**Kick-off: carton palletizing robot arm with infeed conveyor**

Packing plants that still stack by hand are asking us for one machine that takes cartons from the end of their line and fills a pallet on either side. It is a middle-priced product. We expect to build 120 a year.

**Work**
- Payload 50 kg, working radius 2,000 mm, at least 10 cartons a minute.
- Typical carton 465 × 335 × 175 mm, packed in tight rows and placed within 5 mm.
- Pallets 1,150 × 1,400 mm and 140 mm high, brought by hand truck. The driver needs something to set them against.
- Loads up to 1,800 mm high, pallet included.

**Site**
- Dry indoor hall with a concrete floor that we may drill. Nothing may rise above 3.9 m.
- The customer's line delivers cartons 515 mm above the floor.
- Three-phase 380 V, 7 kW. Plant air at 0.5 to 0.6 MPa.
- Complete machine, without pallets and cartons, under 1,050 kg.

**Safety and service**
- The machine works inside the customer's fence, to ISO 10218. The fence's door switch and stop buttons must connect to it.
- An emergency stop must not drop the carton.
- Customers will fit their own tools, so the tool face is ISO 9409-1-125-6-M10.
- A fitter must be able to change any arm motor on site without taking the arm down.

**Means**
We have cutting, folding, welding, machining and painting in house. Foundries, forges, moulders, extruders, gear cutters and the usual trade in drives, bearings, pneumatics and controls are within reach.

Please come back with a layout, the load cases and a verdict on each of these points.

# The design

**Where the wrist has to go**

I start from the carton's top face. On the first layer it lies at 140 + 175 = 315 mm. Nine layers fit under 1,800 mm and end at 1,715. To carry a carton over that layer, the gripper's face must rise to about 1,950. The wrist pivot sits 495 mm above that face, so it works between 810 and 2,445 mm. I put the shoulder near the middle of this, at 1,650, on a pedestal.

The tool axis stands 145 mm outside the wrist. A 2,000 mm radius on the first layer therefore asks for √(1,855² + 840²) = 2,036 mm from shoulder to wrist. Links of 1,025 and 1,095 mm give that with the elbow still bent. The lower arm must then swing 98° forward, 8° below level.

The inner row on the pallet is the opposite case. Its nearest carton centre is 867 mm out, and the forearm has to pass the vertical, to 105° below level, to get there. Its travel goes on to 107°, which brings the tool in to 830 mm. Its upward travel ends 30° above level. With the lower arm upright, the elbow alone would allow 65°, which would put the wrist's top at 3,970 mm, through the height limit.

**Keeping the carton level without a motor for it**

Cartons need height, reach, swing and a turn about the vertical, so four driven axes are enough. A six-axis arm would carry two more drives to hold an angle that never changes. Two levelling parallelograms hold it here: a rod behind the lower arm, a bell crank at the elbow, and a rod along the forearm.

The elbow drive could sit at the elbow. Motor and reducer weigh 48 kg, which adds 48 × 9.81 × 1.025 = 480 N·m at the shoulder, and the elbow's torque would react on the lower arm as well. The shoulder drive has no room for either. So both drives face each other on the turret, and the near one works the forearm through a 240 mm crank and a rod.

**What each axis needs and gets**

*Shoulder.* About 170 kg hangs at the elbow: 170 × 9.81 × 1.025 = 1,710 N·m. The arm's own weight brings it to an estimated 1,980. A 14 N·m servo through 145:1 at 80% gives 1,620, but the reducer is rated 1,570. I add a 3,000 N traction gas spring. With the arm level its lever is 180 mm, so it takes off 540 N·m. The spring's lever shrinks as the arm rises, so the highest holding torque comes some 15° above level, at about 1,470. That is only 6% below the rating, but the larger drive it saves would cost mass and money. Whether so little is enough stays open until the masses and the spring's force are known.

*Elbow.* Payload, gripper and wrist make 87 × 9.81 × 1.095 = 930 N·m, and with the forearm about 1,100. I use the same drive, so there is one spare to stock.

*Waist.* 7.2 × 121 × 0.8 = 697 N·m, rated at 690. The main bearing is the tighter limit, with an estimated 3,120 N·m of tilt at rest against 3,920. The controller eases speed and acceleration at long reach to stay within that.

*Tool.* 2.4 × 81 × 0.8 = 155 N·m, rated at 150. A 50 kg carton has about 1.4 kg·m² about its centre, so this axis has plenty.

Each servo has a brake and an absolute encoder.

**The drive rod sets the elbow's limit**

The rod's lever shrinks as the elbow opens. At 155° between the links, peak torque gives 3,900 / (0.24 × sin 25°) = 38 kN, so the controller stops there. The rod is 25 mm S355, 56 mm deep, with a 58 mm bow. Bending governs: 38,450 × 58 / 12,700 + 38,450 / 1,232 = 207 MPa. Full-complement roller bearings with 67 kN static capacity sit in its eyes. The crank's pin steps down to 30 mm for its bearing, and there it sees 38,450 × 17 / 2,650 = 247 MPa at peak. The crank itself is tighter. The rod runs 86 mm beside its middle, so the pull along the crank bends its 90 × 30 section, less the 13 mm lock hole, at 34,850 × 86 / 11,550 = 259 MPa, or about 300 with tension, in-plane bending and twist, against 345 for S355. Rated torque gives 40% of that. These sums leave out the notches at the pin's step and the lock hole, and the pin's weld; their fatigue life must be worked out before release.

The levelling rods carry far less, so double-row ball bearings do. Their weak place is the inner row, where the front leg and its rod are only 13° apart and the lever is 305 × sin 13° = 69 mm. Any bearing play shows most there.

**Plate, tube and bar**

Cast links would suit the shapes, but 120 a year would have to carry patterns and fixtures for each link, and every change would reach the foundry. Laser-cut plate needs no tooling. The lower arm is two 12 mm cheeks joined by 6 mm webs. At the shoulder's 3,900 N·m peak it bends at about 27 MPa, so stiffness sizes it, not strength. The forearm has 6 mm cheeks and 4 mm skins. At the elbow, 25 mm doublers and a 76.1 × 10 torque tube form a yoke that shares the rod's pull between both hubs and keeps the tapered bearings in line.

Welding moves things, so reducer faces and bearing seats are machined afterwards, and the turret's cheeks carry 1 mm of stock for it. The forearm's belly skin goes on last, because the torque tube must be welded all round first. Posts, cross beams and torque tube get vent holes. The arm's pins, sleeves and caps are turned; cabinets and guards are cut and folded sheet. The base and pedestal are 80 mm square tube, with sleeves where bolts would crush it.

The base needs anchors. Even all 936 kg on a 450 mm half-width would right only 4,100 N·m, while a hard stop may reach the waist bearing's 7,840. Six feet each take an M16 anchor, whose pull in the customer's concrete still has to be calculated. The outriggers only locate pallets.

**Gripping and feeding**

The rows are tight, so side clamps have no room and I grip from above by vacuum. Twenty-four foam cells of 52 mm at 50 kPa hold 24 × 0.00212 × 50,000 = 2,500 N against 490 N of weight. Each cell draws through a 1 mm hole, so an uncovered one leaks little. The chamber is milled from aluminium plate, which gives ducts and ports in one piece.

The conveyor has twelve 50 mm rollers at 101.6 mm, exactly eight chain pitches, so the 30-link loops need no tensioner. Three rollers always lie under a 335 mm carton. At 90 rpm it runs at 0.24 m/s. An air cylinder squares the carton against the fixed guide: the gap is 550 mm, the carton 465, and the 100 mm stroke covers the difference.

**Cables through the joints**

Arm cables and the air line rise through a 50 mm bore in the waist and twist over 860 mm between two ties. The wrist's lines follow the levelling rods in a sleeve. A free hose loop of about 0.7 m serves one turn each way at the tool, which saves a rotary union and a slip ring.

**Building and servicing it**

The pedestal is anchored first, then waist, turret, lower arm, both shoulder drives and the drive rod. The forearm arrives with its elbow shaft and bearings already inside; two caps reach through the lower arm into the shaft, and one screw draws them together. Wrist, levelling rods, gas spring and gripper follow. For a motor change, a long screw through a lock post holds the lower arm or the crank. The waist motor comes out through the pedestal's front panel.

**Check against the brief**

- Payload 50 kg: not shown yet. At rest the shoulder has 6% in hand, but on estimated masses and the spring's nominal force. The arm must be weighed and the spring's loss with cold and age counted; if that uses up the margin, the shoulder needs a stronger spring or a larger drive. In motion the payload also depends on the controller's limits at long reach.
- Radius 2,000 mm: met at 2 m height and on the first layer, where only 0.3° of the shoulder's travel is left. The inner limit is 830, and the nearest carton centre lies at 867. With side bars and pallets 30 mm further in, only 7 mm would be left, and a pallet that stands askew, 10 mm too close at its middle, would lose the middle carton of its first row. Where they stand, that carton lies 867 − 10 = 857 mm out even on the askew pallet, and the far row stays well inside 2,000.
- A pallet on either side: met. The waist turns 150° each way from the conveyor, and the farthest carton asks for about 121°.
- Ten a minute: to be tested. The longest swing is about 132°, 1.04 s at 127°/s before acceleration.
- Within 5 mm: to be tested; no joint has a second encoder.
- Load height: met, nine layers to 1,715 mm.
- Pallet stops: met. The side bar stands 2 mm from the pallet. The outrigger alone would stay 45 mm clear, so it carries a folded channel that stands 45 − 2 = 43 mm proud. Both beams start 125 mm up and would meet only the pallet's top 15 mm. So the channel hangs down to 95 mm, and so does a 16 mm strip that is welded under the side bar, flush with its face. Both pass the deck's lower edge at 140 − 35 = 105 mm. The truck comes in at the pallet's free short end, so that the usual 1,150 mm forks stay inside its 1,400 and can't lift the stops.
- Height 3.9 m: met, 1,650 + 1,025 + 548 + 269 + 37 = 3,529 mm.
- Infeed 515 mm: met, 514 before the feet are adjusted.
- Mass: met, 936 kg by estimate with the conveyor.
- 380 V, 7 kW: to be measured. Motor ratings total 6.85 kW; the 24 V supply at full output would make 7.09. So the controller must cap the four servo drives' joint draw at 6 kW, which isn't in the model yet and may cost cycle time. That leaves 7 − 6 = 1 kW for the 24 V supply's 240 W, the conveyor's 200 W and their losses.
- Air: met at 0.6 MPa, regulated to 0.55. At 0.5 the regulator's loss leaves the ejectors just under their rated pressure: to be tested. If they fail there, ejectors rated for the pressure that is left must take their place, and may use more air.
- Emergency stop: the circuit keeps the vacuum. The drives lose torque and the brakes close, while the vacuum valve stays as it is. That the foam holds 50 kg sideways in the brakes' hardest stop isn't shown; work out that load first, then try it.
- ISO 10218: to be assessed. The fence has its socket, with two channels to the safety relay.
- Tool face: met, with six M10 on a 125 mm circle, an 80 mm centring and a 10 mm pin hole.
- Motor change: met by the layout, but shoulder and elbow each lock at one angle only. With a dead motor the arm must be slung and brought there first.
- Middle price: not costed.

design.py (build123d, millimetres) builds the pieces and their assembly, and ends with product, the parts list, where each made piece names the folder of its shop programs. Its other words: bodies: what moves as one, the first standing still; joins: how the copies of a body hold; joints: a tree, each at 0 in the pose drawn; stops: copies that meet at the end of a range; loops: pins that close a linkage; couples: gears, screws, belts and cables; cables: drawn only; order: each copy with the way it comes from, and how far; show: about six seconds of the product at work; stands: false if it is held, hung or bolted down; mounted: what a wall, door or bench holds; carries: the load of its use; yearly: how many are made in a year; spec: the ratings, loads, sizes and flows of such a product; drives: what moves each axis; tools: tool points with their payload. Part 1 of 6:

FILE: design.py
"""Four-axis carton palletizer, 50 kg and 2000 mm radius, on its pedestal, with the infeed roller conveyor."""

import math
from collections import defaultdict
from contextlib import contextmanager
from functools import cache

from build123d import *


# Linkage. Angles run from +x toward +z; the arm reaches toward -x.
SHOULDER_Z = 1650
ARM_L, ARM_ANGLE = 1025, 129
FOREARM_L, FOREARM_ANGLE = 1095, 46
CRANK_L = 240  # crank and forearm tail
REAR_LEG_L, REAR_LEG_ANGLE = 250, 29  # turret anchor and rear leg of the bell crank
FRONT_LEG_L, FRONT_LEG_ANGLE = 305, 118  # front leg of the bell crank and wrist upright
TOOL_OFFSET = 145
ARM_SWING, FOREARM_SWING = (55, 188), (-30, 107)

# Fits
LEAD = 0.5  # lead-in of pins and small seats
BIG_LEAD = 1
SLIP = 0.02  # off a shaft that slides into its bearings or seat
PILOT_PLAY, BIG_PILOT_PLAY = 0.04, 0.15  # off a spigot
PRESS = 0.03  # off the seat of a bearing's outer ring
WELD_PLAY, DRILLED_WELD_PLAY = 0.4, 0.1  # off a spigot in a laser-cut and in a drilled hole
FACE_RING_CORD, FACE_RING_ROOM = 2, (1.6, 5.4)  # an O-ring at the root of a spigot: depth, and growth in diameter
DOWEL_D, DOWEL_L, DOWEL_OVERSIZE, DIAMOND_LAND = 10, 20, 0.02, 3  # the diamond pin that clocks a reducer's output, while its pilot centres it
SPOT_FACE = 1  # milled off where a reducer seats
ZERO_PIN_D = 8  # two reamed holes take one pin when their axis stands at zero
PITCH = {3: 0.5, 4: 0.7, 5: 0.8, 6: 1, 8: 1.25, 10: 1.5, 12: 1.75, 16: 2, 20: 2.5}
CLEAR = {3: 3.4, 4: 4.5, 5: 5.5, 6: 6.6, 8: 9, 10: 11, 12: 13.5, 16: 17.5}

# Base
BEAM = (80, 4, 8)  # square tube: side, wall, corner radius
BEAM_W, BEAM_Z = BEAM[0], 165
BEAM_TOP, BEAM_BOTTOM = BEAM_Z + BEAM_W / 2, BEAM_Z - BEAM_W / 2
OUTRIGGER_Y, OUTRIGGER_X, OUTRIGGER_L = -720, 405, 800
FRONT_BEAM_L, BASE_REAR_Y = 764, 670
JOINT_PLATE, JOINT_PLATE_X = (205, 190, 12), 300
HINGE_BOLT_X, LOCK_BOLT_X = 450, 487
CRUSH_SLEEVES = {16: (25, 4), 12: (20, 3), 8: (14, 2.5), 6: (10, 1.5)}  # round tube that keeps a screw from crushing a square one
PALLET_BAR_X, PALLET_BAR_L, FORK_PLATE, FORK_BOLT_PITCH, BAR_BOLT_Y = 650, 460, (76, 180, 10), 40, 115
PALLET_STOP_DROP = 30  # the pallet's stops hang so far below the beams, past the edge of its deck
BAR_STRIP, OUTRIGGER_STOP, OUTRIGGER_STOP_X = (16, 350, PALLET_STOP_DROP), (240, 43, 100, 8), 1020
FOOT_X, FOOT_PLATE_T, FOOT_PLATE_W, FOOT_INSET = 1243, 20, 80, 40
FOOT_PLATE_L, BASE_FOOT_PLATE_L = 130, 210
BASE_FOOT_X, BASE_FOOT_YS, FRONT_FOOT_Y = 450, (-80, 600), -520
ANCHOR_LUG_REACH, ANCHOR_LUG_T = 85, 12  # the pedestal's feet are anchored to the floor
GUSSET = (138, 250, 8)
TUBE_CAP_T = 3

# Pedestal
CABINET_W, CABINET_TOP, SKIN_T, SKIN_RETURN = 700, 1170, 2, 60  # as deep as wide
CORE = CABINET_W / 2 - SKIN_T
POST_XY = CORE - BEAM_W / 2
TOP_PLATE_T, TOP_CLAMP_PITCH = 25, 400
DOOR_W, DOOR_BOTTOM, DOOR_TOP, DOOR_GAP = 516, 260, 1088, 4
DOOR_SCREW_X, DOOR_SCREW_ZS, DOOR_STRIP = 242, (300, 1053), (40, 5)
HANDLE_X, HANDLE_Z, HANDLE_CUT = 155, 792, (98, 28)
HANGING_PIN, HANGING_PIN_DROP = (6, 25), 40  # a cover hangs on two, so far under its upper screws
WINDOW_Z, WINDOW = 262, (260, 70)  # cable way from the enclosure into the pedestal

# Control enclosure
BOX_W, BOX_D, BOX_TOP, BOX_T, BOX_RETURN = 950, 320, 893, 2, 30
BOX_Y = CABINET_W / 2
BOX_SCREW_YS, BEAM_BOSS = (420, 620), (20, 12)
COVER_SCREW_X, COVER_SCREW_ZS, COVER_STRIP = 458, (260, 840), (20, 5)
COVER_SCREWS = [(s * COVER_SCREW_X, z) for s in (-1, 1) for z in COVER_SCREW_ZS]
COVER_PINS = [(s * COVER_SCREW_X, COVER_SCREW_ZS[1] - HANGING_PIN_DROP) for s in (-1, 1)]
COVER_HANDLES = [(s * 300, 640) for s in (-1, 1)]
BACKPLATE, BACKPLATE_Z, BACKPLATE_GAP = (860, 560, 5), 590, 15
BACKPLATE_SCREWS = [(x, y) for x in (-410, 410) for y in (-260, 260)]
DRIVE_ROW, RAIL_ROW = 140, -130
DRIVE_XS, DRIVE_BOX = (-120, -10, 100, 210), (90, 200, 180)
INVERTER_X, INVERTER_BOX = 330, (72, 140, 130)
CONTROLLER_X, CONTROLLER_BOX = -290, (170, 150, 60)
FILTER_X, FILTER_BOX = 350, (55, 150, 70)
DIN_RAIL_X, DIN_RAIL_L, DIN_RAIL_SCREW = 50, 500, 238  # EN 60715 top hat, 35 x 7.5
BOARD_X, BOARD, BOARD_CORNER, BOARD_HOLES = -310, (130, 80, 1.6), 2, [(x, y) for x in (-60, 0, 60) for y in (-35, 35)]
BRAKE_XS, BRAKE_FEED_X, BRAKE_CONTROL_X, BRAKE_TERMINAL_Y = (-44, -18, 18, 44), -44, 30, 32
STANDOFF_H = 10
CLIP_ON = {"Breaker": (54, 85, 72), "Contactor": (45, 80, 90), "Power supply": (63, 125, 115), "Safety relay": (45, 100, 115), "Terminal strip": (110, 56, 45)}
TOWER_AT, PENDANT_AT, PENDANT_GLAND_AT = (335, 450), (-270, 430), (-60, 520)
AIR_SET_AT, AIR_VALVE_AT, DUMP_VALVE_AT = (420, 420), (500, 245), (600, 420)  # y, z on the right wall
ISOLATOR_AT, STOP_AT, FENCE_SOCKET_AT, RESISTOR_GLAND_AT = (-300, 620), (200, 620), (300, 620), (-219, 610)  # on the roof
RESISTOR, RESISTOR_Z, RESISTOR_SCREW_X = (400, 90, 100), 1115, 212  # on the pedestal's back
FAN_AT, INLET_AT = (195, 595), (-410, 470)  # in the floor
VENTS = [(x, 780) for x in (-300, -150, 0, 150, 300)]  # in the cover
MAINS_PLUG_AT = (-200, 800, 35)
FAN_W, FAN_PITCH = 120, 105

# Servo motors: frame, length, flange, spigot, bolt circle, bolt, shaft, shaft length, key
SERVO_180 = (180, 280, 18, 114.3, 200, 12, 35, 79, 10)
SERVO_130 = (130, 215, 12, 110, 145, 8, 22, 55, 8)
SERVO_80 = (80, 170, 8, 70, 90, 6, 19, 35, 6)
KEYS = {10: (3, 3.3), 8: (3, 3.3), 6: (2.5, 2.8)}  # DIN 6885: how far a key of that width stands out, and the depth of the hub's keyway
# Their input gears, whose teeth lie beyond the shaft's end: diameter of the teeth and of the hub, from, to, draw screw and its length
INPUT_GEARS = {SERVO_180: (44, 50, -12, -106, 8, 45), SERVO_130: (30, 35, -10, -76, 6, 35), SERVO_80: (28, 32, -8, -60, 6, 40)}

# J1
MOUNT_D, MOUNT_FLANGE_T, MOUNT_NECK_D, MOUNT_H, MOUNT_FLOOR = 350, 15, 270, 50, 20
MOUNT_Z = CABINET_TOP - SPOT_FACE
MOUNT_PCD, MOUNT_ANGLES = 314, (15, 45, 135, 165, 195, 225, 315, 345)
WAIST_D, WAIST_H, WAIST_SPIGOT_D, WAIST_PCD = 266, 66, 224, 246
WAIST_OUTPUT_D, WAIST_OUTPUT_H, WAIST_OUTPUT_PCD, WAIST_PILOT_D = 200, 78, 160, 100
WAIST_MOTOR_Y, WAIST_GEAR_D, WAIST_GEAR_ROOM_D = 90, INPUT_GEARS[SERVO_130][0], INPUT_GEARS[SERVO_130][1] + 1
CABLE_TUBE_D, CABLE_TUBE_BORE, CABLE_TUBE_L = 56, 50, 165
LIP_SEAL = (CABLE_TUBE_D, 72, 8)
WAIST_PORT_Z, WAIST_PORT_ANGLES = 28, (60, 120)  # grease in and out
TIE_BAR, TIE_BAR_OFF, TIE_BAR_LS, TIE_POST_L = (30, 5), 65, (100, 35), 640  # the cables twist over 860 mm between two ties
STOP_POST, STOP_POST_X, STOP_R = (70, 116, 20), 8, 147
ZERO_MARK, ZERO_MARK_AT = (35, 80, 5), (172, 120)

# Turret
TURRET_HUB_D, TURRET_HUB_T, TURRET_SPIGOT_D = 245, 10, 110
TURRET_BASE = (372, 440, 20)
TURRET_Z = MOUNT_Z + MOUNT_H + WAIST_OUTPUT_H + TURRET_HUB_T
CHEEK_T, CHEEK_OUT, CHEEK_HALF, CHEEK_TOP = 25, 203, 174, 177
CHEEK_IN, CHEEK_DOWN = CHEEK_OUT - CHEEK_T, SHOULDER_Z - TURRET_Z - TURRET_BASE[2]
CHEEK_EAR = [(CHEEK_HALF, -103, 40), (215, -35, 40)]
CABLE_HOLE_AT, CABLE_HOLE_D = (-70, -246), 60
LIFT_HOLE_AT, LIFT_HOLE_D = (140, 147), 28
EYE_THREAD_X = 100  # in the near cheek's top edge; a screw plugs it once the lifting eye is out
LOCK_POST_AT, LOCK_POST_L, LOCK_PIN_D = (187, 30), 48, 13
ARM_LOCK_R = 178  # on the far cheek
TURRET_WEB_X, TURRET_WEB_H, TURRET_WEB_T = 145, 120, 12

# J2 and J3
REDUCER_D, REDUCER_FLANGE_D, REDUCER_FLANGE_T, REDUCER_PCD, REDUCER_SPIGOT_H = 240, 300, 22, 280, 10
OUTPUT_D, OUTPUT_DEPTH, OUTPUT_PCD, OUTPUT_PILOT_D, OUTPUT_DOWEL_R = 204, 74, 140, 80, 85
OUTPUT_SEAT = 4  # where the through bolts bear
REDUCER_Y = CHEEK_OUT - SPOT_FACE
OUTPUT_Y = REDUCER_Y - OUTPUT_DEPTH
MOTOR_FLANGE_D, MOTOR_FLANGE_T, COUNTERBORE = 316, 40, (20, 13)
GREASE_PORT_R, GREASE_PORT_ANGLES, JACK_ANGLES = 113, (66, 246), (120, 240)
BUFFER, BUFFER_BLOCK, BUFFER_R, BUFFER_Y = (40, 30), 40, 140, 117  # inside the cheeks
OVERRUN = 1.5  # degrees from the end of a swing to its buffer
CRANK_T, CRANK_HALF = 30, 45
STOP_DOG = (106, 196, 25)  # on the lower arm, as wide as the crank: from, to, thickness

# Lower arm
ARM_IN, ARM_CHEEK_T, ARM_HALF, ARM_ROUND = 82, 12, 78, 112
ARM_OUT = ARM_IN + ARM_CHEEK_T
ARM_WEB_T, ARM_WEB_V, ARM_WEB_FROM, ARM_WEB_TO = 6, 50, -60, 702
ARM_BULKHEAD_W = 112  # it overhangs the webs for their fillet welds
ARM_WINDOWS, ARM_WINDOW = (270, 455, 640), (135, 66)
ARM_HUB_SPIGOT_D, ARM_CLAMP_HOLES = 116, [(0, 96), (0, -96)]

# Balancer
BALANCER_ANCHOR_R, BALANCER_ANCHOR_ANGLE, BALANCER_PIN_U = 198, 127, 858
BALANCER_D, BALANCER_ROD_D = 42, 16
ROD_END = (16, 42, 21, 64)  # ISO 12240-4, M16: bore, eye, width, reach
STANDOFF_D, BALANCER_BOSS_D = 28, 36
BALANCER_Y = -154
STANDOFF_L, BALANCER_BOSS_L = CHEEK_IN + BALANCER_Y - ROD_END[2] / 2, -BALANCER_Y - ARM_OUT - ROD_END[2] / 2

# Pivots: bore, outside, width
DRIVE_BEARING, ROD_BEARING, ELBOW_BEARING, CRANK_BEARING, WRIST_BEARING = (30, 55, 34), (25, 52, 18), (40, 68, 19), (40, 68, 21), (25, 47, 15)
DRIVE_SEAT, ROD_SEAT, ELBOW_SEAT, CRANK_SEAT, WRIST_SEAT = (sizes[1] - PRESS for sizes in (DRIVE_BEARING, ROD_BEARING, ELBOW_BEARING, CRANK_BEARING, WRIST_BEARING))
CIRCLIP_T, CIRCLIP_GROOVE = 2, (55, 2.15)  # DIN 472, 52 x 2
SNAP_RING = (53, 59, 1.5)  # WRE 55, in the drive bearing's grooves
PIN_D, PIN_COLLAR_D, PIN_COLLAR, PIN_SPIGOT = 25, 32, 7, 24
POST_PIN_D, POST_PIN_SHOULDER, ANCHOR_HEAD, ANCHOR_PCD = 40, 2, (75, 10), 60
CRANK_PIN_D, CRANK_PIN_SPIGOT_D = 60, 50
CAP_D, CAP_T = 44, 6.5
ELBOW_CAP_D, ELBOW_CAP_T, ELBOW_SLEEVE_D = 98, 10, 48
ELBOW_BORE_D, ELBOW_PILOT, ELBOW_SHAFT_BORE = 50, (28, 32), 25
WRIST_CAP, WRIST_CAP_BOSS, WRIST_CAP_SEAT_D, WRIST_SLEEVE_BORE = (56, 4), (38, 3), 32, 26
UPRIGHT_PIN_HEAD, UPRIGHT_PIN_PCD = (54, 6), 43  # on the far side

# Forearm, along its axis from the elbow
FOREARM_OUT, FOREARM_CHEEK_T, FOREARM_SKIN_T = 77, 6, 4
FOREARM_IN = FOREARM_OUT - FOREARM_CHEEK_T
TAIL_R, NOSE_R, WRIST_HUB_D = 83, 56, 70
BACK_LINE = [(-85, 172, 250), (-985, 101, 200)]
BELLY_LINE, BELLY_INSET = [(-965, -33, 120), (-285, -33, 160), (-165, -93, 120)], 4
TOP_SKIN_LINE = [(-250, 56), (-640, 56), (-745, 0), (-985, 0)]  # it lies low: the upper rod dips between the cheeks as the forearm passes the vertical
ELBOW_HUB_D, ELBOW_HUB_SPIGOT_D, DOUBLER_T = 104, 92, 25
DOUBLER_IN, DOUBLER_HUB_R, DOUBLER_TUBE_R = FOREARM_IN - DOUBLER_T, 72, 50
TORQUE_TUBE, TORQUE_TUBE_AT = (76.1, 10), (-155, -25)  # EN 10220: diameter, wall; it lies below the bell crank's sweep
ELBOW_MARK = (0, 103)

# Rods and cranks: eye radius, bow, depth, outer knee, inner knee
LINK_T = 25
REAR_ROD, UPPER_ROD = (42, 58, 56, 105, 135), (37, 44, 40, 60, 120)
ROD_SHOULDER_D, ROD_SHOULDER = 46, 2.5
ROD_RECESS, ROD_RECESS_PITCH, ROD_RECESS_COUNT = (120, 28, 6), 192, 4
BELL_CRANK_Y, BELL_HUB_R, BELL_EYE_R = ROD_BEARING[2] / 2 + PIN_COLLAR, 62, 36
# The middle of each rod's bearings
DRIVE_ROD_Y = DOUBLER_T - FOREARM_IN + POST_PIN_SHOULDER + DRIVE_BEARING[2] / 2
LEVEL_ROD_Y = BELL_CRANK_Y + LINK_T + PIN_COLLAR + ROD_BEARING[2] / 2
SLEEVE_D, REAR_TIES, UPPER_TIES = 30, (165, 615, ARM_L - 165), (205, 435, 665, 895)  # the harness in its sleeve
CLAMP_HOLE_D, REAR_CLAMP_U, UPPER_CLAMP_U = 6.6, 140, 205  # for screws that hold a plate on the mill

# Wrist, from its pivot: its cheeks fork the forearm's nose, and its uprights fork the upper rod
WRIST_IN, WRIST_CHEEK_T, WRIST_BOTTOM = FOREARM_OUT + 2, 10, -58
WRIST_OUT, WRIST_PLATE = WRIST_IN + WRIST_CHEEK_T, (150, 2 * WRIST_IN, 25)
WRIST_TOE, WRIST_TAIL, WRIST_TAIL_SCREW = -226, 92, (74, -40)
NOTCH_X, NOTCH_BOTTOM, NOTCH_TOP = -100, -12, 50  # where the J4 motor shows
UPRIGHT_IN, UPRIGHT_EYE_R, UPRIGHT_WINDOW = 46, 31, [(-124, 130, 26), (-131, 182, 19)]
UPRIGHT_OUT = UPRIGHT_IN + WRIST_CHEEK_T  # the uprights dip between the forearm's cheeks as it passes the vertical
WRIST_PLATE_TOP, WRIST_PORT_Y, WRIST_PORT_Z = WRIST_BOTTOM + WRIST_PLATE[2], 12, 13
TOOL_REDUCER_D, TOOL_REDUCER_FLANGE_D, TOOL_REDUCER_FLANGE_T, TOOL_REDUCER_H, TOOL_REDUCER_PCD = 118, 145, 12, 55, 132
TOOL_OUTPUT_D, TOOL_OUTPUT_H, TOOL_OUTPUT_PCD, TOOL_PILOT_D, TOOL_DOWEL_ANGLE = 100, 63, 62, 36, 45
TOOL_FLANGE_D, TOOL_FLANGE_T, TOOL_FLANGE_H = 160, 20, 31
TOOL_FLANGE_PCD, TOOL_CENTRING, TOOL_PIN_D = 125, (80, 6), 10  # ISO 9409-1-125-6-M10
TOOL_COUNTERBORE, CENTRING_RING_BORE = (14, 15), 64
TOOL_ZERO_AT = (-60, 64)

# Gripper
HEAD_PLATE, COLUMN_H, CHANNEL = (190, 200, 10), 294, (184, 55, 3)
COLUMN_Y = 94
PAD_L, PAD_W, PAD_CORNER = 400, 300, 4
LID_T, GASKET_T, CHAMBER_T, FOAM_T = 8, 1, 18, 12
PORT_PITCH, PORT_COUNT, FOAM_HOLE_D = (62, 68), (6, 4), 52
PORT_ROOM, RESTRICTOR_D, DUCT = (8, 10), 1, (20, 5)
LID_FITTINGS, SENSE_HOLE_D = [(-PORT_PITCH[0] / 2, -53), (-55, PORT_PITCH[1] / 2)], 3  # from a foam cell to the vacuum switch, and into a duct for blow-off
EJECTOR_RING_D = 18
LID_SCREWS = [(x, y) for x in (-186, 186) for y in (-90, 0, 90)] + [(x, y) for x in (-124, 124) for y in (-68, 68)] + [(-186, -136), (-186, 136)]
EJECTOR, EJECTOR_X, EJECTOR_Y, EJECTOR_SCREW, EJECTOR_PORT_D = (240, 44, 36), 44, 126, 100, 14
VALVE_AT, VALVE_SCREW = (0, 0), TOOL_FLANGE_PCD / 2  # the driver comes through two holes of the head plate
SWITCH_Z, SWITCH_SCREW, GROMMET_AT, GROMMET_D = 120, 14, (0, 75), 14
LOOP_GLAND_AT, LOOP_GLAND_D = (-55, 268), 20  # where the hose loop enters the column
LOOP_Y, LOOP_R = -360, 58  # how far the loop stands out beside the wrist, and its bend
PLUG_BOX_X, PLUG_BOX_H, PLUG_BOX_SCREW = -61, 44, 40

# Conveyor
CONVEYOR_X, FIRST_ROLLER_Y, ROLLER_Z, ROLLERS, ROLLER_PITCH = -202, -2300, 489, 12, 101.6
ROLLER_D, ROLLER_L, AXLE_D = 50, 618, 12
BED_Y = FIRST_ROLLER_Y + (ROLLERS - 1) * ROLLER_PITCH / 2
BED_HALF, RAIL_L, RAIL_T, RAIL_BOTTOM, RAIL_TOP, RAIL_FLANGE, RAIL_LIP = 330, 1215, 3, 432, 528, 45, 18
RAIL_END = BED_Y + RAIL_L / 2
FLANGE_X = BED_HALF + RAIL_FLANGE / 2
SPROCKET_TEETH, CHAIN_PITCH, SPROCKET_T, SPROCKET_PLANES = 14, 12.7, 4.5, (27, 10)  # ISO 606 chain 083, 1/2 x 3/16
SPROCKET_TIP_R, CHAIN_W, CHAIN_R = 30.5, 14.4, (23.4, 33.7)  # the width over the connecting link
DRIVEN_ROLLER = 4
LEG, LEG_X, LEG_YS, LEG_BOTTOM = (50, 2, 4), 345, (-2220, -1300), 105
LEG_BOLT_ZS, LEG_BRACKET = (290, 328), (44, 60, 5)
CROSS_TUBE_Z, STRETCHER_BOLT_PITCH, STRETCHER_PLATE = 170, 100, (130, 46, 8)
LEG_PLUG_T = 20
CRADLE, CRADLE_Z, CRADLE_HALF, HANGER_BOTTOM = (30, 2, 4), 270, 97, 228
GEARMOTOR_X, GEARMOTOR_Z, GEARMOTOR_W, GEARMOTOR_PCD, GEARHEAD_L = -478, 359, 104, 120, 85
GEARMOTOR_L, COWL, TERMINAL_BOX, TERMINAL_BOX_X = 305, (132, 88), (44, 84, 78), 176  # the cowl over fan and brake: diameter, length
NUT_PLATE_T, SPROCKET_HOLE_D = 8, 40
GEARMOTOR_Y = FIRST_ROLLER_Y + (DRIVEN_ROLLER + 0.5) * ROLLER_PITCH
MOTOR_BRACKET, MOTOR_BRACKET_BOLTS, CHAIN_TAKE_UP = (224, 210, 160, 5), (40, 95), 8
GUARD_T, GUARD_SKIRT, GUARD_SCREWS = 1.5, 66, (-540, 0, 540)
TRAY_SCREW_Z, TRAY_BACK, TRAY_W, POCKET_HALF, POCKET_BOTTOM = 443, 451, 44, 78, 300
GUIDE_X, GUIDE_T, GUIDE_BOTTOM, GUIDE_TOP, GUIDE_LIP, GUIDE_BOTTOM_LIP = -480, 3, 534, 654, 24, 18
GUIDE_END, GUIDE_KNEE_Y, GUIDE_FLARE = RAIL_END - 6, -2215, (32, 130)
LIP_NOTCH = (7, 8)  # width and depth of the notches that let the side guide bend at its knee
GUIDE_POST, GUIDE_POST_TOP, GUIDE_POST_Y, GUIDE_STUD_Z, GUIDE_STUD_L = (35, 20), 625, 310, 595, 215
SENSOR_Y, SENSOR_D, SENSOR_WINDOW_D, SENSOR_CUP = -1200, 18, 24, (34, 8, 3)  # the sensor lies behind the guide's face
PUSHER_X, PUSHER_Y, PUSHER_Z, PUSHER_STROKE = 70, -1380, 593, 100
PUSHER_KNEE_Y, PUSHER_FLARE = -1560, (26, 75)
CYLINDER, CYLINDER_X, CYLINDER_SCREWS = (140, 112, 48), 101, [(x, y) for x in (25, 85) for y in (-18, 18)]
SLIDE_SCREW_Y, PUSHER_PAD, PUSHER_SINK_D, PUSHER_HOLE_D = 20, (90, 40, 6), 2.24 * 6, 14  # the pusher's screws are sunk in a pad behind its face
CYLINDER_PORTS = [(-15, 12), (15, -3)]
HOUSING, HOUSING_X = (90, 200, 30, 3), 150
STOP_PLATE_T, STOP_PLATE_TOP, STOP_PLATE_LIP = 3, 649, 30
RAIL_END_T, STOP_SCREW_ZS = 8, (452, 508)

# What the machine works on
CARTON, PALLET, PALLET_CORNER = (465, 335, 175), (1150, 1400, 140), (-692, -635)

STEEL, STEEL_355, SHEET_STEEL, C45 = "mild steel S235", "structural steel S355", "steel DC01", "steel C45"
ALUMINIUM, ALUMINIUM_SHEET, STAINLESS = "aluminium 6061-T6", "aluminium 5052-H32", "stainless steel 304"
GREY, RED, BEIGE, YELLOW = "#c5c7c9 paint", "#c8141e paint", "#a5a491 paint", "#e6cf10 paint"
BLACKENED, BLACK, GOLD, ZINC = "blackened steel", "#1b1b1d paint", "#8a7428 paint", "zinc steel"
X, Y, Z = Vector(1, 0, 0), Vector(0, 1, 0), Vector(0, 0, 1)
NEAR, FAR = -1, 1
THROUGH = 1000

pieces = {}


# ---------------------------------------------------------------- Drawing aids

def listed(entry):
    """Enters a make_ function's piece in the parts list."""
    def enter(make):
        folder = make.__name__.removeprefix("make_")
        pieces[folder.replace("_", " ").capitalize()] = entry if "bought" in entry else {"folder": folder, **entry}
        return cache(make)
    return enter


def made(material, finish, **more):
    return listed({"material": material, "finish": finish, **more})


def bought(what, grams, finish, **more):
    return listed({"bought": what, "grams": grams, "finish": finish, **more})


def thread(d, start, end, male=False, pitch=None):
    return {"male": male, "d": d, "pitch": pitch or PITCH[d], "from": list(start), "to": list(end)}


def polar(r, angle, centre=(0, 0)):
    return centre[0] + r * math.cos(math.radians(angle)), centre[1] + r * math.sin(math.radians(angle))


def circle_of(pcd, count, start=0):
    return [polar(pcd / 2, start + 360 * k / count) for k in range(count)]


def corners(w, h):
    return [(x * w / 2, y * h / 2) for x in (-1, 1) for y in (-1, 1)]


def eye(x, y, r):
    """A node of an outline that runs round a centre."""
    return x, y, r, "eye"


def outline(nodes, on=Plane.XY):
    """A face through nodes, anticlockwise: (x, y) is a sharp corner, (x, y, r) a rounded one, eye(x, y, r) a round end."""
    centres, wraps = [Vector(*n[:2]) for n in nodes], [n[2] if len(n) == 4 else 0 for n in nodes]
    runs = []
    for k, (a, ra) in enumerate(zip(centres, wraps)):
        b, rb = centres[(k + 1) % len(nodes)], wraps[(k + 1) % len(nodes)]
        way = (b - a).normalized().rotate(Axis.Z, math.degrees(math.asin((ra - rb) / (b - a).length)))
        runs.append([a + way.cross(Z) * ra, b + way.cross(Z) * rb, way])
    for k, node in enumerate(nodes):
        if len(node) == 3:
            trim = node[2] * math.tan(math.radians(runs[k - 1][2].get_angle(runs[k][2])) / 2)
            runs[k - 1][1] -= runs[k - 1][2] * trim
            runs[k][0] += runs[k][2] * trim
    rim = []
    for before, (start, end, _) in zip(runs[-1:] + runs, runs):
        if (start - before[1]).length > 1e-6:
            rim.append(Edge.make_tangent_arc(before[1], before[2], start))
        rim.append(Edge.make_line(start, end))
    return on * Face(Wire(rim))


def beside(points, gap):
    """The line that runs gap to the left of a line through points."""
    points = [Vector(*p[:2]) for p in points]
    lefts = [Z.cross((b - a).normalized()) for a, b in zip(points, points[1:])]
    moved = [p + (a + b) * (gap / (1 + a.dot(b))) for p, a, b in zip(points, lefts[:1] + lefts, lefts + lefts[-1:])]
    return [(p.X, p.Y) for p in moved]


def folded(points, t, on=Plane.XY, r=None):
    """The section of folded sheet that lies to the left of a line through points; the inner bend radius is t."""
    r, other = r or t, beside(points, t)
    turns = [(b[0] - a[0]) * (c[1] - b[1]) > (b[1] - a[1]) * (c[0] - b[0]) for a, b, c in zip(points, points[1:], points[2:])]
    right = [points[0][:2], *((*p[:2], r + t * left) for p, left in zip(points[1:], turns)), points[-1][:2]]
    inner = [other[0], *((*p, r + t * (not left)) for p, left in zip(other[1:], turns)), other[-1]]
    return outline(right + inner[::-1], on)


def turn(*steps, bore=0, mode=Mode.ADD):
    """Revolves a stepped round about z: each step is (diameter, from, to)."""
    profile = [p for d, z0, z1 in steps for p in ((d / 2, z0), (d / 2, z1))]
    revolve(outline([(bore / 2, steps[0][1]), *profile, (bore / 2, steps[-1][2])], Plane.XZ), Axis.Z, mode=mode)


def block(size, at=(0, 0, 0), r=0, mode=Mode.ADD):
    """A block that stands on the point at, with upright corners of radius r."""
    shape = [(x + at[0], y + at[1], r)[:3 if r else 2] for x, y in (corners(*size[:2])[k] for k in (0, 2, 3, 1))]
    extrude(outline(shape, Plane.XY.offset(at[2])), size[2], dir=Z, mode=mode)


def peg(d, length, at, way=Z, mode=Mode.ADD):
    with Locations(Plane(at, z_dir=way)):
        Cylinder(d / 2, length, align=(Align.CENTER, Align.CENTER, Align.MIN), mode=mode)


def holes(d, points=((0, 0),), on=Plane.XY, depth=None):
    """Round holes square to a plane: right through, or so deep from it."""
    with Locations(*(on.location * Pos(*p) for p in points)):
        Hole(d / 2, depth or THROUGH)


def blind_taps(d, points, on, depth):
    holes(d, points, on, depth)
    holes(round(d - PITCH[d], 1), points, on, depth + 3 * PITCH[d])


def slots(size, points, on=Plane.XY, angle=0):
    for p in points:
        ends = [eye(*polar(s * (size[0] - size[1]) / 2, angle, p), size[1] / 2) for s in (-1, 1)]
        extrude(outline(ends, on), THROUGH, both=True, mode=Mode.SUBTRACT)


def countersink(d, top, facing=1):
    """The seat of an ISO 10642 screw on the axis."""
    revolve(outline([(0, top - 1.12 * d * facing), (1.12 * d, top), (0, top)], Plane.XZ), Axis.Z, mode=Mode.SUBTRACT)


def face_ring_room(spigot, z, facing=1):
    """The recess for an O-ring round a spigot's seat, in the face at z."""
    depth, growth = FACE_RING_ROOM
    turn((spigot + growth, *sorted((z, z - facing * depth))), mode=Mode.SUBTRACT)


def lead_in(size, *rims):
    """Chamfers the round edges (diameter, z)."""
    found = [e for e in edges().filter_by(GeomType.CIRCLE) for d, z in rims if abs(2 * e.radius - d) + abs(e.arc_center.Z - z) < 1e-3]
    chamfer(found, size)


def tube(section, length):
    side, wall, r = section
    block((side, side, length), r=r)
    block((side - 2 * wall, side - 2 * wall, length), r=r - wall, mode=Mode.SUBTRACT)


def level(z):
    return Plane.XY.offset(z)


def hexagon(across, z):
    return outline(circle_of(across / math.cos(math.pi / 6), 6), level(z))


def at(origin, z_dir=Z, x_dir=None):
    """A place with its z along z_dir; its y points up unless x_dir is given."""
    z_dir = Vector(z_dir)
    return Plane(origin, x_dir or (X if abs(z_dir.Z) > 0.99 else Z.cross(z_dir)), z_dir).location


ACROSS = Plane((0, 0, 0), x_dir=X, z_dir=-Y)  # holes along y, given as (x, z)
SIDEWAYS = Plane((0, 0, 0), x_dir=Y, z_dir=X)  # holes along x, given as (y, z)


# ---------------------------------------------------------------- Base

SIDE_BEAM_Y = OUTRIGGER_Y + BEAM_W / 2
FORK_BOLTS = [(s * FORK_BOLT_PITCH / 2, 0) for s in (-1, 1)]
OUTRIGGER_BOLTS = [(16, HINGE_BOLT_X), (8, LOCK_BOLT_X), *((8, PALLET_BAR_X + x) for x, _ in FORK_BOLTS)]


@made(STEEL, GREY)
def make_front_beam():
    with BuildPart() as part:
        tube(BEAM, FRONT_BEAM_L)
    return part.part


@made(STEEL, GREY)
def make_side_beam():
    with BuildPart() as part:
        tube(BEAM, BASE_REAR_Y - SIDE_BEAM_Y)
        holes(BEAM_BOSS[0], [(0, y - SIDE_BEAM_Y) for y in BOX_SCREW_YS], ACROSS.offset(-BEAM_W / 2), 2 * BEAM[1])
    return part.part


@made(STEEL, GREY)
def make_beam_boss():
    """Takes a screw of the enclosure"""
    with BuildPart() as part:
        turn((BEAM_BOSS[0] - DRILLED_WELD_PLAY, -BEAM_BOSS[1], 0), bore=8)
    return part.part


def crush_sleeve(screw, length):
    d, wall = CRUSH_SLEEVES[screw]
    with BuildPart() as part:
        turn((d, 0, length), bore=d - 2 * wall)
    return part.part


@made(STEEL_355, GREY)
def make_hinge_sleeve():
    return crush_sleeve(16, BEAM_W)


@made(STEEL_355, GREY)
def make_bar_sleeve():
    return crush_sleeve(12, BEAM_W)


@made(STEEL_355, GREY)
def make_lock_sleeve():
    return crush_sleeve(8, BEAM_W)


@made(STEEL, GREY)
def make_cross_beam():
    with BuildPart() as part:
        tube(BEAM, 2 * POST_XY - BEAM_W)
        holes(CLEAR[6], [(0, BEAM_W)], ACROSS.offset(BEAM_W / 2), 2 * BEAM[1])  # vent
    return part.part


@made(STEEL, GREY)
def make_post():
    with BuildPart() as part:
        tube(BEAM, CABINET_TOP - TOP_PLATE_T - BEAM_TOP)
        holes(CLEAR[6], [(0, BEAM_W)], ACROSS.offset(BEAM_W / 2), 2 * BEAM[1])  # vent
    return part.part


@made(STEEL, GREY)
def make_outrigger():
    with BuildPart() as part:
        tube(BEAM, OUTRIGGER_L)
        for screw, x in OUTRIGGER_BOLTS:
            holes(CRUSH_SLEEVES[screw][0], [(0, x - OUTRIGGER_X)], ACROSS)
    return part.part


@made(STEEL, GREY)
def make_pallet_bar():
    with BuildPart() as part:
        tube(BEAM, PALLET_BAR_L)
        holes(CRUSH_SLEEVES[12][0], [(0, BAR_BOLT_Y - BEAM_W / 2)], ACROSS)
    return part.part


@made(STEEL, GREY)
def make_bar_strip():
    """Hangs under a pallet bar, flush with its outer face, and meets the long edge of the pallet's deck"""
    with BuildPart() as part:
        block(BAR_STRIP, r=4)
    return part.part


@made(STEEL, GREY)
def make_outrigger_stop():
    """A folded channel on the outrigger's side, whose web meets the short edge of the pallet's deck"""
    w, reach, h, t = OUTRIGGER_STOP
    with BuildPart() as part:
        extrude(folded([(w / 2, 0), (w / 2, reach), (-w / 2, reach), (-w / 2, 0)], t, r=1.5 * t), h)
    return part.part


@made(STEEL, GREY)
def make_tube_cap():
    with BuildPart() as part:
        block((BEAM_W - BEAM[1], BEAM_W - BEAM[1], TUBE_CAP_T), r=BEAM[2] - BEAM[1] / 2)
    return part.part


@made(STEEL, GREY)
def make_joint_plate():
    """Forks the outrigger; its origin is on the hinge bolt."""
    with BuildPart() as part:
        block(JOINT_PLATE, (JOINT_PLATE_X + JOINT_PLATE[0] / 2 - HINGE_BOLT_X, (JOINT_PLATE[1] - BEAM_W) / 2, 0), r=6)
        holes(CLEAR[16])
        holes(CLEAR[8], [(LOCK_BOLT_X - HINGE_BOLT_X, 0)])
        holes(CLEAR[16], [(-25, 100)])  # lashing hole
    return part.part


@made(STEEL, GREY)
def make_fork_plate():
    """Two of them hold a pallet bar against its outrigger, with two bolts through that and a larger one through the bar."""
    with BuildPart() as part:
        block(FORK_PLATE, (0, (FORK_PLATE[1] - BEAM_W) / 2, 0), r=6)
        holes(CLEAR[8], FORK_BOLTS)
        holes(CLEAR[12], [(0, BAR_BOLT_Y)])
    return part.part


def foot_plate(length):
    with BuildPart() as part:
        block((length, FOOT_PLATE_W, FOOT_PLATE_T), (FOOT_INSET - length / 2, 0, 0), r=6)
        holes(20)
    return part.part


@made(STEEL, GREY)
def make_foot_plate():
    return foot_plate(FOOT_PLATE_L)


@made(STEEL, GREY)
def make_base_foot_plate():
    return foot_plate(BASE_FOOT_PLATE_L)


@made(STEEL, GREY)
def make_gusset():
    w, h, t = GUSSET
    with BuildPart() as part:
        extrude(outline([(0, 0), (w, 0), (w, 12), (12, h), (SKIN_T + 1, h), (SKIN_T + 1, BEAM_W - 4), (0, BEAM_W - 4)]), t)
    return part.part


# ---------------------------------------------------------------- Pedestal

MOUNT_SCREWS, MOUNT_SEAT_D = [polar(MOUNT_PCD / 2, a) for a in MOUNT_ANGLES], MOUNT_D + 4
TOP_WINDOW, TOP_WINDOW_Y = (SERVO_130[0] + 6, SERVO_130[0] + 62), WAIST_MOTOR_Y - 28  # for the J1 motor and the cables
TOP_CLAMP_HOLES = corners(TOP_CLAMP_PITCH, TOP_CLAMP_PITCH)
DOOR_PIN_Z = DOOR_SCREW_ZS[1] - HANGING_PIN_DROP
RESISTOR_SCREWS = [(s * RESISTOR_SCREW_X, 0) for s in (-1, 1)]


@made(STEEL, GREY)
def make_top_plate():
    with BuildPart() as part:
        block((2 * CORE, 2 * CORE, TOP_PLATE_T), r=5)
        block((*TOP_WINDOW, TOP_PLATE_T), (0, TOP_WINDOW_Y, 0), r=14, mode=Mode.SUBTRACT)
        holes(MOUNT_SEAT_D, on=level(TOP_PLATE_T), depth=SPOT_FACE)
        holes(12, MOUNT_SCREWS)
        holes(CLAMP_HOLE_D, TOP_CLAMP_HOLES)
    return part.part


def end_skin():
    half = CABINET_W / 2
    extrude(folded([(-half, SKIN_RETURN), (-half, 0), (half, 0), (half, SKIN_RETURN)], SKIN_T, level(BEAM_TOP)), CABINET_TOP - BEAM_TOP)


@made(SHEET_STEEL, GREY)
def make_front_skin():
    with BuildPart() as part:
        end_skin()
        block((DOOR_W, 4 * SKIN_T, DOOR_TOP - DOOR_BOTTOM), (0, 0, DOOR_BOTTOM), mode=Mode.SUBTRACT)
    return part.part


@made(SHEET_STEEL, GREY)
def make_rear_skin():
    with BuildPart() as part:
        end_skin()
        slots(WINDOW, [(0, WINDOW_Z)], ACROSS)
        holes(CLEAR[5], [(x, RESISTOR_Z) for x, _ in RESISTOR_SCREWS], ACROSS)
    return part.part


@made(SHEET_STEEL, GREY)
def make_side_skin():
    with BuildPart() as part:
        block((CABINET_W - 2 * SKIN_RETURN - 1, CABINET_TOP - BEAM_TOP, SKIN_T), (0, (CABINET_TOP + BEAM_TOP) / 2, 0))
    return part.part


@made(STEEL, GREY)
def make_door_strip():
    w, t = DOOR_STRIP
    with BuildPart() as part:
        block((w, DOOR_TOP - DOOR_BOTTOM, t), (POST_XY - BEAM_W / 2 - w / 2 - DOOR_SCREW_X, (DOOR_TOP + DOOR_BOTTOM) / 2, 0))
        holes(5, [(0, z) for z in DOOR_SCREW_ZS])
        holes(HANGING_PIN[0] + 2, [(0, DOOR_PIN_Z)])
    return part.part


@made(SHEET_STEEL, GREY)
def make_access_panel():
    with BuildPart() as part:
        block((DOOR_W - 2 * DOOR_GAP, DOOR_TOP - DOOR_BOTTOM - 2 * DOOR_GAP, SKIN_T), (0, (DOOR_TOP + DOOR_BOTTOM) / 2, 0), r=2)
        holes(CLEAR[5], [(s * DOOR_SCREW_X, z) for s in (-1, 1) for z in DOOR_SCREW_ZS])
        for s in (-1, 1):
            block((*HANDLE_CUT, SKIN_T), (s * HANDLE_X, HANDLE_Z, 0), r=1, mode=Mode.SUBTRACT)
    return part.part


@made(STEEL, GREY)
def make_tie_post():
    with BuildPart() as part:
        tube(CRADLE, TIE_POST_L)
    return part.part


def tie_bar(length):
    with BuildPart() as part:
        block((*TIE_BAR, length), (0, -TIE_BAR_OFF, 0))
    return part.part


@made(STEEL, GREY)
def make_lower_tie_bar():
    return tie_bar(TIE_BAR_LS[0])


@made(STEEL, RED)
def make_upper_tie_bar():
    return tie_bar(TIE_BAR_LS[1])


@made(STEEL, GREY)
def make_stop_post():
    with BuildPart() as part:
        block(STOP_POST, (0, STOP_POST[1] / 2, 0))
        holes(ZERO_PIN_D, [(0, STOP_POST[2] / 2)], ACROSS.offset(-STOP_POST[1]), 20)
    return part.part


@made(STEEL, GREY)
def make_zero_mark():
    """The pointer that shows J1 near its zero."""
    w, h, t = ZERO_MARK
    with BuildPart() as part:
        extrude(folded([(0, h), (0, 0), (w, 0)], t, SIDEWAYS), w / 2, both=True)
    return part.part


# ---------------------------------------------------------------- Control enclosure

BOX_MID_Z = (BOX_TOP + BEAM_TOP) / 2
SIDE_FITTINGS = [(y + s * 18, z) for y, z in (AIR_SET_AT, AIR_VALVE_AT, DUMP_VALVE_AT) for s in (-1, 1)]
SIDE_OUTLET = (520, 300)


def louvre(centre):
    slots((90, 6), [(centre[0], centre[1] + 10 * k) for k in range(-4, 5)])


@made(SHEET_STEEL, BEIGE)
def make_enclosure_wall():
    half, back = BOX_W / 2, BOX_Y + BOX_D
    line = [(BOX_RETURN - half, back), (-half, back), (-half, BOX_Y), (half, BOX_Y), (half, back), (half - BOX_RETURN, back)]
    with BuildPart() as part:
        extrude(folded(line, BOX_T, level(BEAM_TOP + BOX_T)), BOX_TOP - BEAM_TOP - 2 * BOX_T)
        slots(WINDOW, [(0, WINDOW_Z)], ACROSS)
        holes(CLEAR[5], COVER_SCREWS, ACROSS.offset(-back), 2 * BOX_T)
        holes(HANGING_PIN[0] + 2, COVER_PINS, ACROSS.offset(-back), 2 * BOX_T)
        holes(CLEAR[4], SIDE_FITTINGS, SIDEWAYS.offset(half), 2 * BOX_T)
        holes(20.5, [SIDE_OUTLET], SIDEWAYS.offset(half), 2 * BOX_T)
    return part.part


@made(SHEET_STEEL, BEIGE)
def make_enclosure_floor():
    with BuildPart() as part:
        block((BOX_W, BOX_D, BOX_T), (0, BOX_Y + BOX_D / 2, 0), r=2 * BOX_T)
        holes(CLEAR[8], [(s * POST_XY, y) for s in (-1, 1) for y in BOX_SCREW_YS])
        holes(25.5, [INLET_AT])
        holes(CLEAR[4], [(FAN_AT[0] + x, FAN_AT[1] + y) for x, y in corners(FAN_PITCH, FAN_PITCH)])
        louvre(FAN_AT)
    return part.part


@made(SHEET_STEEL, BEIGE)
def make_enclosure_roof():
    with BuildPart() as part:
        block((BOX_W, BOX_D, BOX_T), (0, BOX_Y + BOX_D / 2, 0), r=2 * BOX_T)
        holes(14, [TOWER_AT])
        holes(CLEAR[4], [polar(27, a, TOWER_AT) for a in (90, 210, 330)])
        holes(16.5, [PENDANT_GLAND_AT, RESISTOR_GLAND_AT, FENCE_SOCKET_AT])
        holes(22.5, [ISOLATOR_AT, STOP_AT])
    return part.part


@made(SHEET_STEEL, BEIGE)
def make_enclosure_cover():
    """Seen from behind the machine"""
    with BuildPart() as part:
        block((BOX_W - 8, BOX_TOP - BEAM_TOP, BOX_T), (0, BOX_MID_Z, 0), r=4)
        holes(CLEAR[5], COVER_SCREWS)
        for handle in COVER_HANDLES:
            block((*HANDLE_CUT, BOX_T), (*handle, 0), r=1, mode=Mode.SUBTRACT)
        for vent in VENTS:
            louvre(vent)
    return part.part


@made(STEEL, BEIGE)
def make_cover_strip():
    """Takes the cover's screws behind the wall's return"""
    (w, t), (low, high) = COVER_STRIP, COVER_SCREW_ZS
    with BuildPart() as part:
        block((w, high - low + 2 * w, t), (0, (low + high) / 2, 0))
        holes(5, [(0, z) for z in COVER_SCREW_ZS])
        holes(CLEAR[HANGING_PIN[0]], [(0, high - HANGING_PIN_DROP)])
    return part.part


@made(STEEL, BEIGE)
def make_backplate_boss():
    with BuildPart() as part:
        turn((19, 0, BACKPLATE_GAP), bore=6)
        lead_in(LEAD, (19, BACKPLATE_GAP))
    return part.part


def lugs_of(x, size, row=DRIVE_ROW):
    return [(x, row + s * (size[1] / 2 + 8)) for s in (-1, 1)]


DEVICE_SCREWS = [p for x in DRIVE_XS for p in lugs_of(x, DRIVE_BOX)] + lugs_of(INVERTER_X, INVERTER_BOX) + lugs_of(CONTROLLER_X, CONTROLLER_BOX) + lugs_of(FILTER_X, FILTER_BOX, RAIL_ROW)
DIN_RAIL_SCREWS = [(DIN_RAIL_X + s * DIN_RAIL_SCREW, RAIL_ROW) for s in (-1, 1)]
BOARD_SCREWS = [(BOARD_X + x, RAIL_ROW + y) for x, y in BOARD_HOLES]
EARTH_AT = (390, -235)


@made(STEEL, ZINC)
def make_backplate():
    with BuildPart() as part:
        block(BACKPLATE, r=5)
        holes(CLEAR[6], BACKPLATE_SCREWS)
        holes(5, DEVICE_SCREWS + DIN_RAIL_SCREWS + [EARTH_AT])
        holes(3, BOARD_SCREWS)
    return part.part


@made("FR4", "green plastic")
def make_brake_board():
    with BuildPart() as part:
        block(BOARD, r=BOARD_CORNER)
        holes(3.2, BOARD_HOLES)
    return part.part


# ---------------------------------------------------------------- J1 and turret

WAIST_MOTOR_SCREWS = [polar(SERVO_130[4] / 2, 45 + 90 * k, (0, WAIST_MOTOR_Y)) for k in range(4)]
WAIST_SCREWS, WAIST_OUTPUT_SCREWS = circle_of(WAIST_PCD, 12, 15), circle_of(WAIST_OUTPUT_PCD, 8, 22.5)
WAIST_DOWEL, WAIST_RING_ROOM_D = (WAIST_OUTPUT_PCD / 2, 0), SERVO_130[3] + FACE_RING_ROOM[1]
WAIST_PORTS = [at((*polar(MOUNT_NECK_D / 2, a), WAIST_PORT_Z), (*polar(1, a), 0)) for a in WAIST_PORT_ANGLES]
GREASE_PORTS = [polar(GREASE_PORT_R, a) for a in GREASE_PORT_ANGLES]
JACK_SCREWS = [polar(REDUCER_PCD / 2, a) for a in JACK_ANGLES]
REDUCER_SCREWS, OUTPUT_SCREWS, OUTPUT_DOWEL = circle_of(REDUCER_PCD, 12, 15), circle_of(OUTPUT_PCD, 6, 30), (OUTPUT_DOWEL_R, 0)
BALANCER_ANCHOR, LEVEL_ANCHOR = polar(BALANCER_ANCHOR_R, BALANCER_ANCHOR_ANGLE), polar(REAR_LEG_L, REAR_LEG_ANGLE)
ANCHOR_SCREWS = [polar(ANCHOR_PCD / 2, 45 + 90 * k, LEVEL_ANCHOR) for k in range(4)]
ARM_LOCK_AT, REDUCER_SEAT_D = polar(ARM_LOCK_R, ARM_ANGLE), REDUCER_FLANGE_D + 2


@made(STEEL, GREY)
def make_waist_mount():
    """Carries the J1 reducer above and its motor below, and holds the grease between them."""
    with BuildPart() as part:
        turn((MOUNT_D, 0, MOUNT_FLANGE_T), (MOUNT_NECK_D, MOUNT_FLANGE_T, MOUNT_H), bore=CABLE_TUBE_D)
        turn((WAIST_SPIGOT_D, MOUNT_FLOOR, MOUNT_H), mode=Mode.SUBTRACT)
        lead_in(BIG_LEAD, (WAIST_SPIGOT_D, MOUNT_H), (CABLE_TUBE_D, MOUNT_FLOOR), (MOUNT_D, MOUNT_FLANGE_T))
        holes(CLEAR[12], MOUNT_SCREWS)
        blind_taps(10, WAIST_SCREWS, level(MOUNT_H), 27)
        holes(SERVO_130[3], [(0, WAIST_MOTOR_Y)], depth=6)  # 130 frame spigot
        holes(WAIST_RING_ROOM_D, [(0, WAIST_MOTOR_Y)], depth=FACE_RING_ROOM[0])
        holes(WAIST_GEAR_ROOM_D + 2, [(0, WAIST_MOTOR_Y)], depth=MOUNT_FLOOR + 1)
        holes(8, WAIST_MOTOR_SCREWS[:2], depth=MOUNT_FLOOR + 1)
        blind_taps(8, WAIST_MOTOR_SCREWS[2:], level(0), 11)  # these two lie under the grease
        lead_in(LEAD, (WAIST_RING_ROOM_D, 0))
        for port in WAIST_PORTS:
            holes(6, on=Plane(port), depth=(MOUNT_NECK_D - WAIST_SPIGOT_D) / 2 + 1)
    return part.part

@made(STEEL_355, BLACKENED)
def make_cable_tube():
    seat = CABLE_TUBE_D + 0.08  # pressed into the mount
    with BuildPart() as part:
        turn((seat, 0, MOUNT_FLOOR), (65, MOUNT_FLOOR, MOUNT_FLOOR + 5), (CABLE_TUBE_D, MOUNT_FLOOR + 5, CABLE_TUBE_L), bore=CABLE_TUBE_BORE)
        lead_in(BIG_LEAD, (seat, 0), (CABLE_TUBE_D, CABLE_TUBE_L), (CABLE_TUBE_BORE, 0), (CABLE_TUBE_BORE, CABLE_TUBE_L))
    return part.part


@made(STEEL, RED)
def make_turret_hub():
    top, (_, seal_d, seal_w) = TURRET_HUB_T + TURRET_BASE[2], LIP_SEAL
    with BuildPart() as part:
        turn((TURRET_HUB_D, 0, TURRET_HUB_T), (TURRET_SPIGOT_D - WELD_PLAY, TURRET_HUB_T, top), bore=CABLE_TUBE_D + 6)
        turn((WAIST_PILOT_D, 0, 6), mode=Mode.SUBTRACT)
        turn((seal_d, top - seal_w, top), mode=Mode.SUBTRACT)
        face_ring_room(WAIST_PILOT_D, 0, -1)
        lead_in(LEAD, (WAIST_PILOT_D, FACE_RING_ROOM[0]), (seal_d, top), (TURRET_SPIGOT_D - WELD_PLAY, top))
        holes(CLEAR[12], WAIST_OUTPUT_SCREWS)
        holes(DOWEL_D, [WAIST_DOWEL])
    return part.part


@made(STEEL, RED)
def make_turret_base():
    with BuildPart() as part:
        block(TURRET_BASE, r=8)
        holes(TURRET_SPIGOT_D)
        holes(CLEAR[12], WAIST_OUTPUT_SCREWS)
        holes(16, [(STOP_R, 0)])  # its screw is the J1 stop lug
        holes(ZERO_PIN_D, [(STOP_POST_X, -STOP_R)])
    return part.part


def turret_cheek(ear, outside):
    """A cheek about the shoulder axis, with its outer face at z = outside."""
    extrude(outline([(-CHEEK_HALF, -CHEEK_DOWN), (CHEEK_HALF, -CHEEK_DOWN), *CHEEK_EAR, *ear, (-CHEEK_HALF, CHEEK_TOP, 10)]), CHEEK_T)
    holes(REDUCER_D)
    holes(REDUCER_SEAT_D, on=level(outside), depth=SPOT_FACE)
    lead_in(BIG_LEAD, (REDUCER_D, abs(outside - SPOT_FACE)))
    holes(12, REDUCER_SCREWS)
    holes(CABLE_HOLE_D, [CABLE_HOLE_AT])
    holes(LIFT_HOLE_D, [LIFT_HOLE_AT])


@made(STEEL, RED)
def make_near_cheek():
    with BuildPart() as part:
        turret_cheek([(215, 84, 10), (188, 90, 10), (CHEEK_HALF, CHEEK_TOP, 18)], CHEEK_T)
        holes(16.5, [BALANCER_ANCHOR, LOCK_POST_AT])
        blind_taps(12, [(EYE_THREAD_X, CHEEK_T / 2)], ACROSS.offset(-CHEEK_TOP), 22)
    return part.part


@made(STEEL, RED)
def make_far_cheek():
    with BuildPart() as part:
        turret_cheek([eye(*LEVEL_ANCHOR, 42), (160, CHEEK_TOP, 18)], 0)
        holes(POST_PIN_D, [LEVEL_ANCHOR])
        lead_in(BIG_LEAD, (POST_PIN_D, 0))
        holes(6, ANCHOR_SCREWS)
        holes(16.5, [ARM_LOCK_AT])
    return part.part


@made(STEEL, RED)
def make_buffer_block():
    """Stands on the inside of a cheek"""
    reach = CHEEK_IN - BUFFER_Y
    with BuildPart() as part:
        block((BUFFER_BLOCK, BUFFER_BLOCK, reach + BUFFER[0] / 2))
        holes(10, [(0, reach)], ACROSS)
    return part.part


@made(STEEL, RED)
def make_turret_web():
    with BuildPart() as part:
        block((2 * CHEEK_IN, TURRET_WEB_H, TURRET_WEB_T), (0, TURRET_WEB_H / 2, 0))
    return part.part


@made(ALUMINIUM, "aluminium")
def make_motor_flange():
    spigot, pcd = SERVO_180[3:5]
    with BuildPart() as part:
        turn((MOTOR_FLANGE_D, 0, MOTOR_FLANGE_T), bore=spigot)  # 180 frame spigot
        turn((REDUCER_D, 0, REDUCER_SPIGOT_H + 1), mode=Mode.SUBTRACT)
        face_ring_room(spigot, MOTOR_FLANGE_T)
        lead_in(BIG_LEAD, (REDUCER_D, 0), (MOTOR_FLANGE_D, MOTOR_FLANGE_T))
        lead_in(LEAD, (spigot, MOTOR_FLANGE_T - FACE_RING_ROOM[0]))
        holes(CLEAR[12], REDUCER_SCREWS)
        holes(COUNTERBORE[0], REDUCER_SCREWS, level(MOTOR_FLANGE_T), COUNTERBORE[1])
        blind_taps(12, circle_of(pcd, 4, 45), level(MOTOR_FLANGE_T), 20)
        holes(8, JACK_SCREWS)
        holes(6, GREASE_PORTS)
    return part.part


# ---------------------------------------------------------------- Lower arm, crank and rods

@made(STEEL, GREY)
def make_arm_cheek():
    neck = 1.3 * ARM_ROUND
    with BuildPart() as part:
        extrude(outline([eye(0, 0, ARM_ROUND), (neck, -ARM_HALF, 60), eye(ARM_L, 0, ARM_HALF), (neck, ARM_HALF, 60)]), ARM_CHEEK_T)
        slots(ARM_WINDOW, [(u, 0) for u in ARM_WINDOWS])
        holes(ARM_HUB_SPIGOT_D)
        holes(ELBOW_BORE_D, [(ARM_L, 0)])
        lead_in(LEAD, (ELBOW_BORE_D, ARM_CHEEK_T))
        holes(16, [(BALANCER_PIN_U, 0)])
        holes(CLAMP_HOLE_D, ARM_CLAMP_HOLES)
    return part.part


@made(STEEL_355, GREY)
def make_balancer_boss():
    spigot = 16 - DRILLED_WELD_PLAY
    with BuildPart() as part:
        turn((spigot, 2 - ARM_CHEEK_T, 0), (BALANCER_BOSS_D, 0, BALANCER_BOSS_L - 4), (22, BALANCER_BOSS_L - 4, BALANCER_BOSS_L))
        lead_in(LEAD, (spigot, 2 - ARM_CHEEK_T))
        blind_taps(16, [(0, 0)], level(BALANCER_BOSS_L), 27)
    return part.part


@made(STEEL_355, GREY)
def make_stop_dog():
    """Meets the J2 buffers, and the far lock post when J2 stands at zero"""
    start, end, t = STOP_DOG
    with BuildPart() as part:
        block((end - start, 2 * CRANK_HALF, t), ((start + end) / 2, 0, 0), r=6)
        holes(LOCK_PIN_D, [(ARM_LOCK_R, 0)])
    return part.part


@made(STEEL, GREY)
def make_arm_web():
    with BuildPart() as part:
        block((ARM_WEB_TO - ARM_WEB_FROM, 2 * ARM_IN, ARM_WEB_T), ((ARM_WEB_TO + ARM_WEB_FROM) / 2, 0, 0))
    return part.part


@made(STEEL, GREY)
def make_arm_bulkhead():
    """Closes the box below the elbow's fork, and keeps it square when the waist's swing twists the arm"""
    with BuildPart() as part:
        block((2 * ARM_IN, ARM_BULKHEAD_W, ARM_WEB_T))
    return part.part


@made(STEEL, GREY)
def make_arm_hub():
    top, spigot = OUTPUT_Y - ARM_OUT, ARM_HUB_SPIGOT_D - WELD_PLAY
    with BuildPart() as part:
        turn((spigot, -ARM_CHEEK_T, 0), (OUTPUT_D - 4, 0, top), bore=OUTPUT_PILOT_D)
        lead_in(BIG_LEAD, (OUTPUT_PILOT_D, top), (spigot, -ARM_CHEEK_T), (OUTPUT_D - 4, top))
        holes(16, OUTPUT_SCREWS)
        holes(DOWEL_D, [OUTPUT_DOWEL])
    return part.part
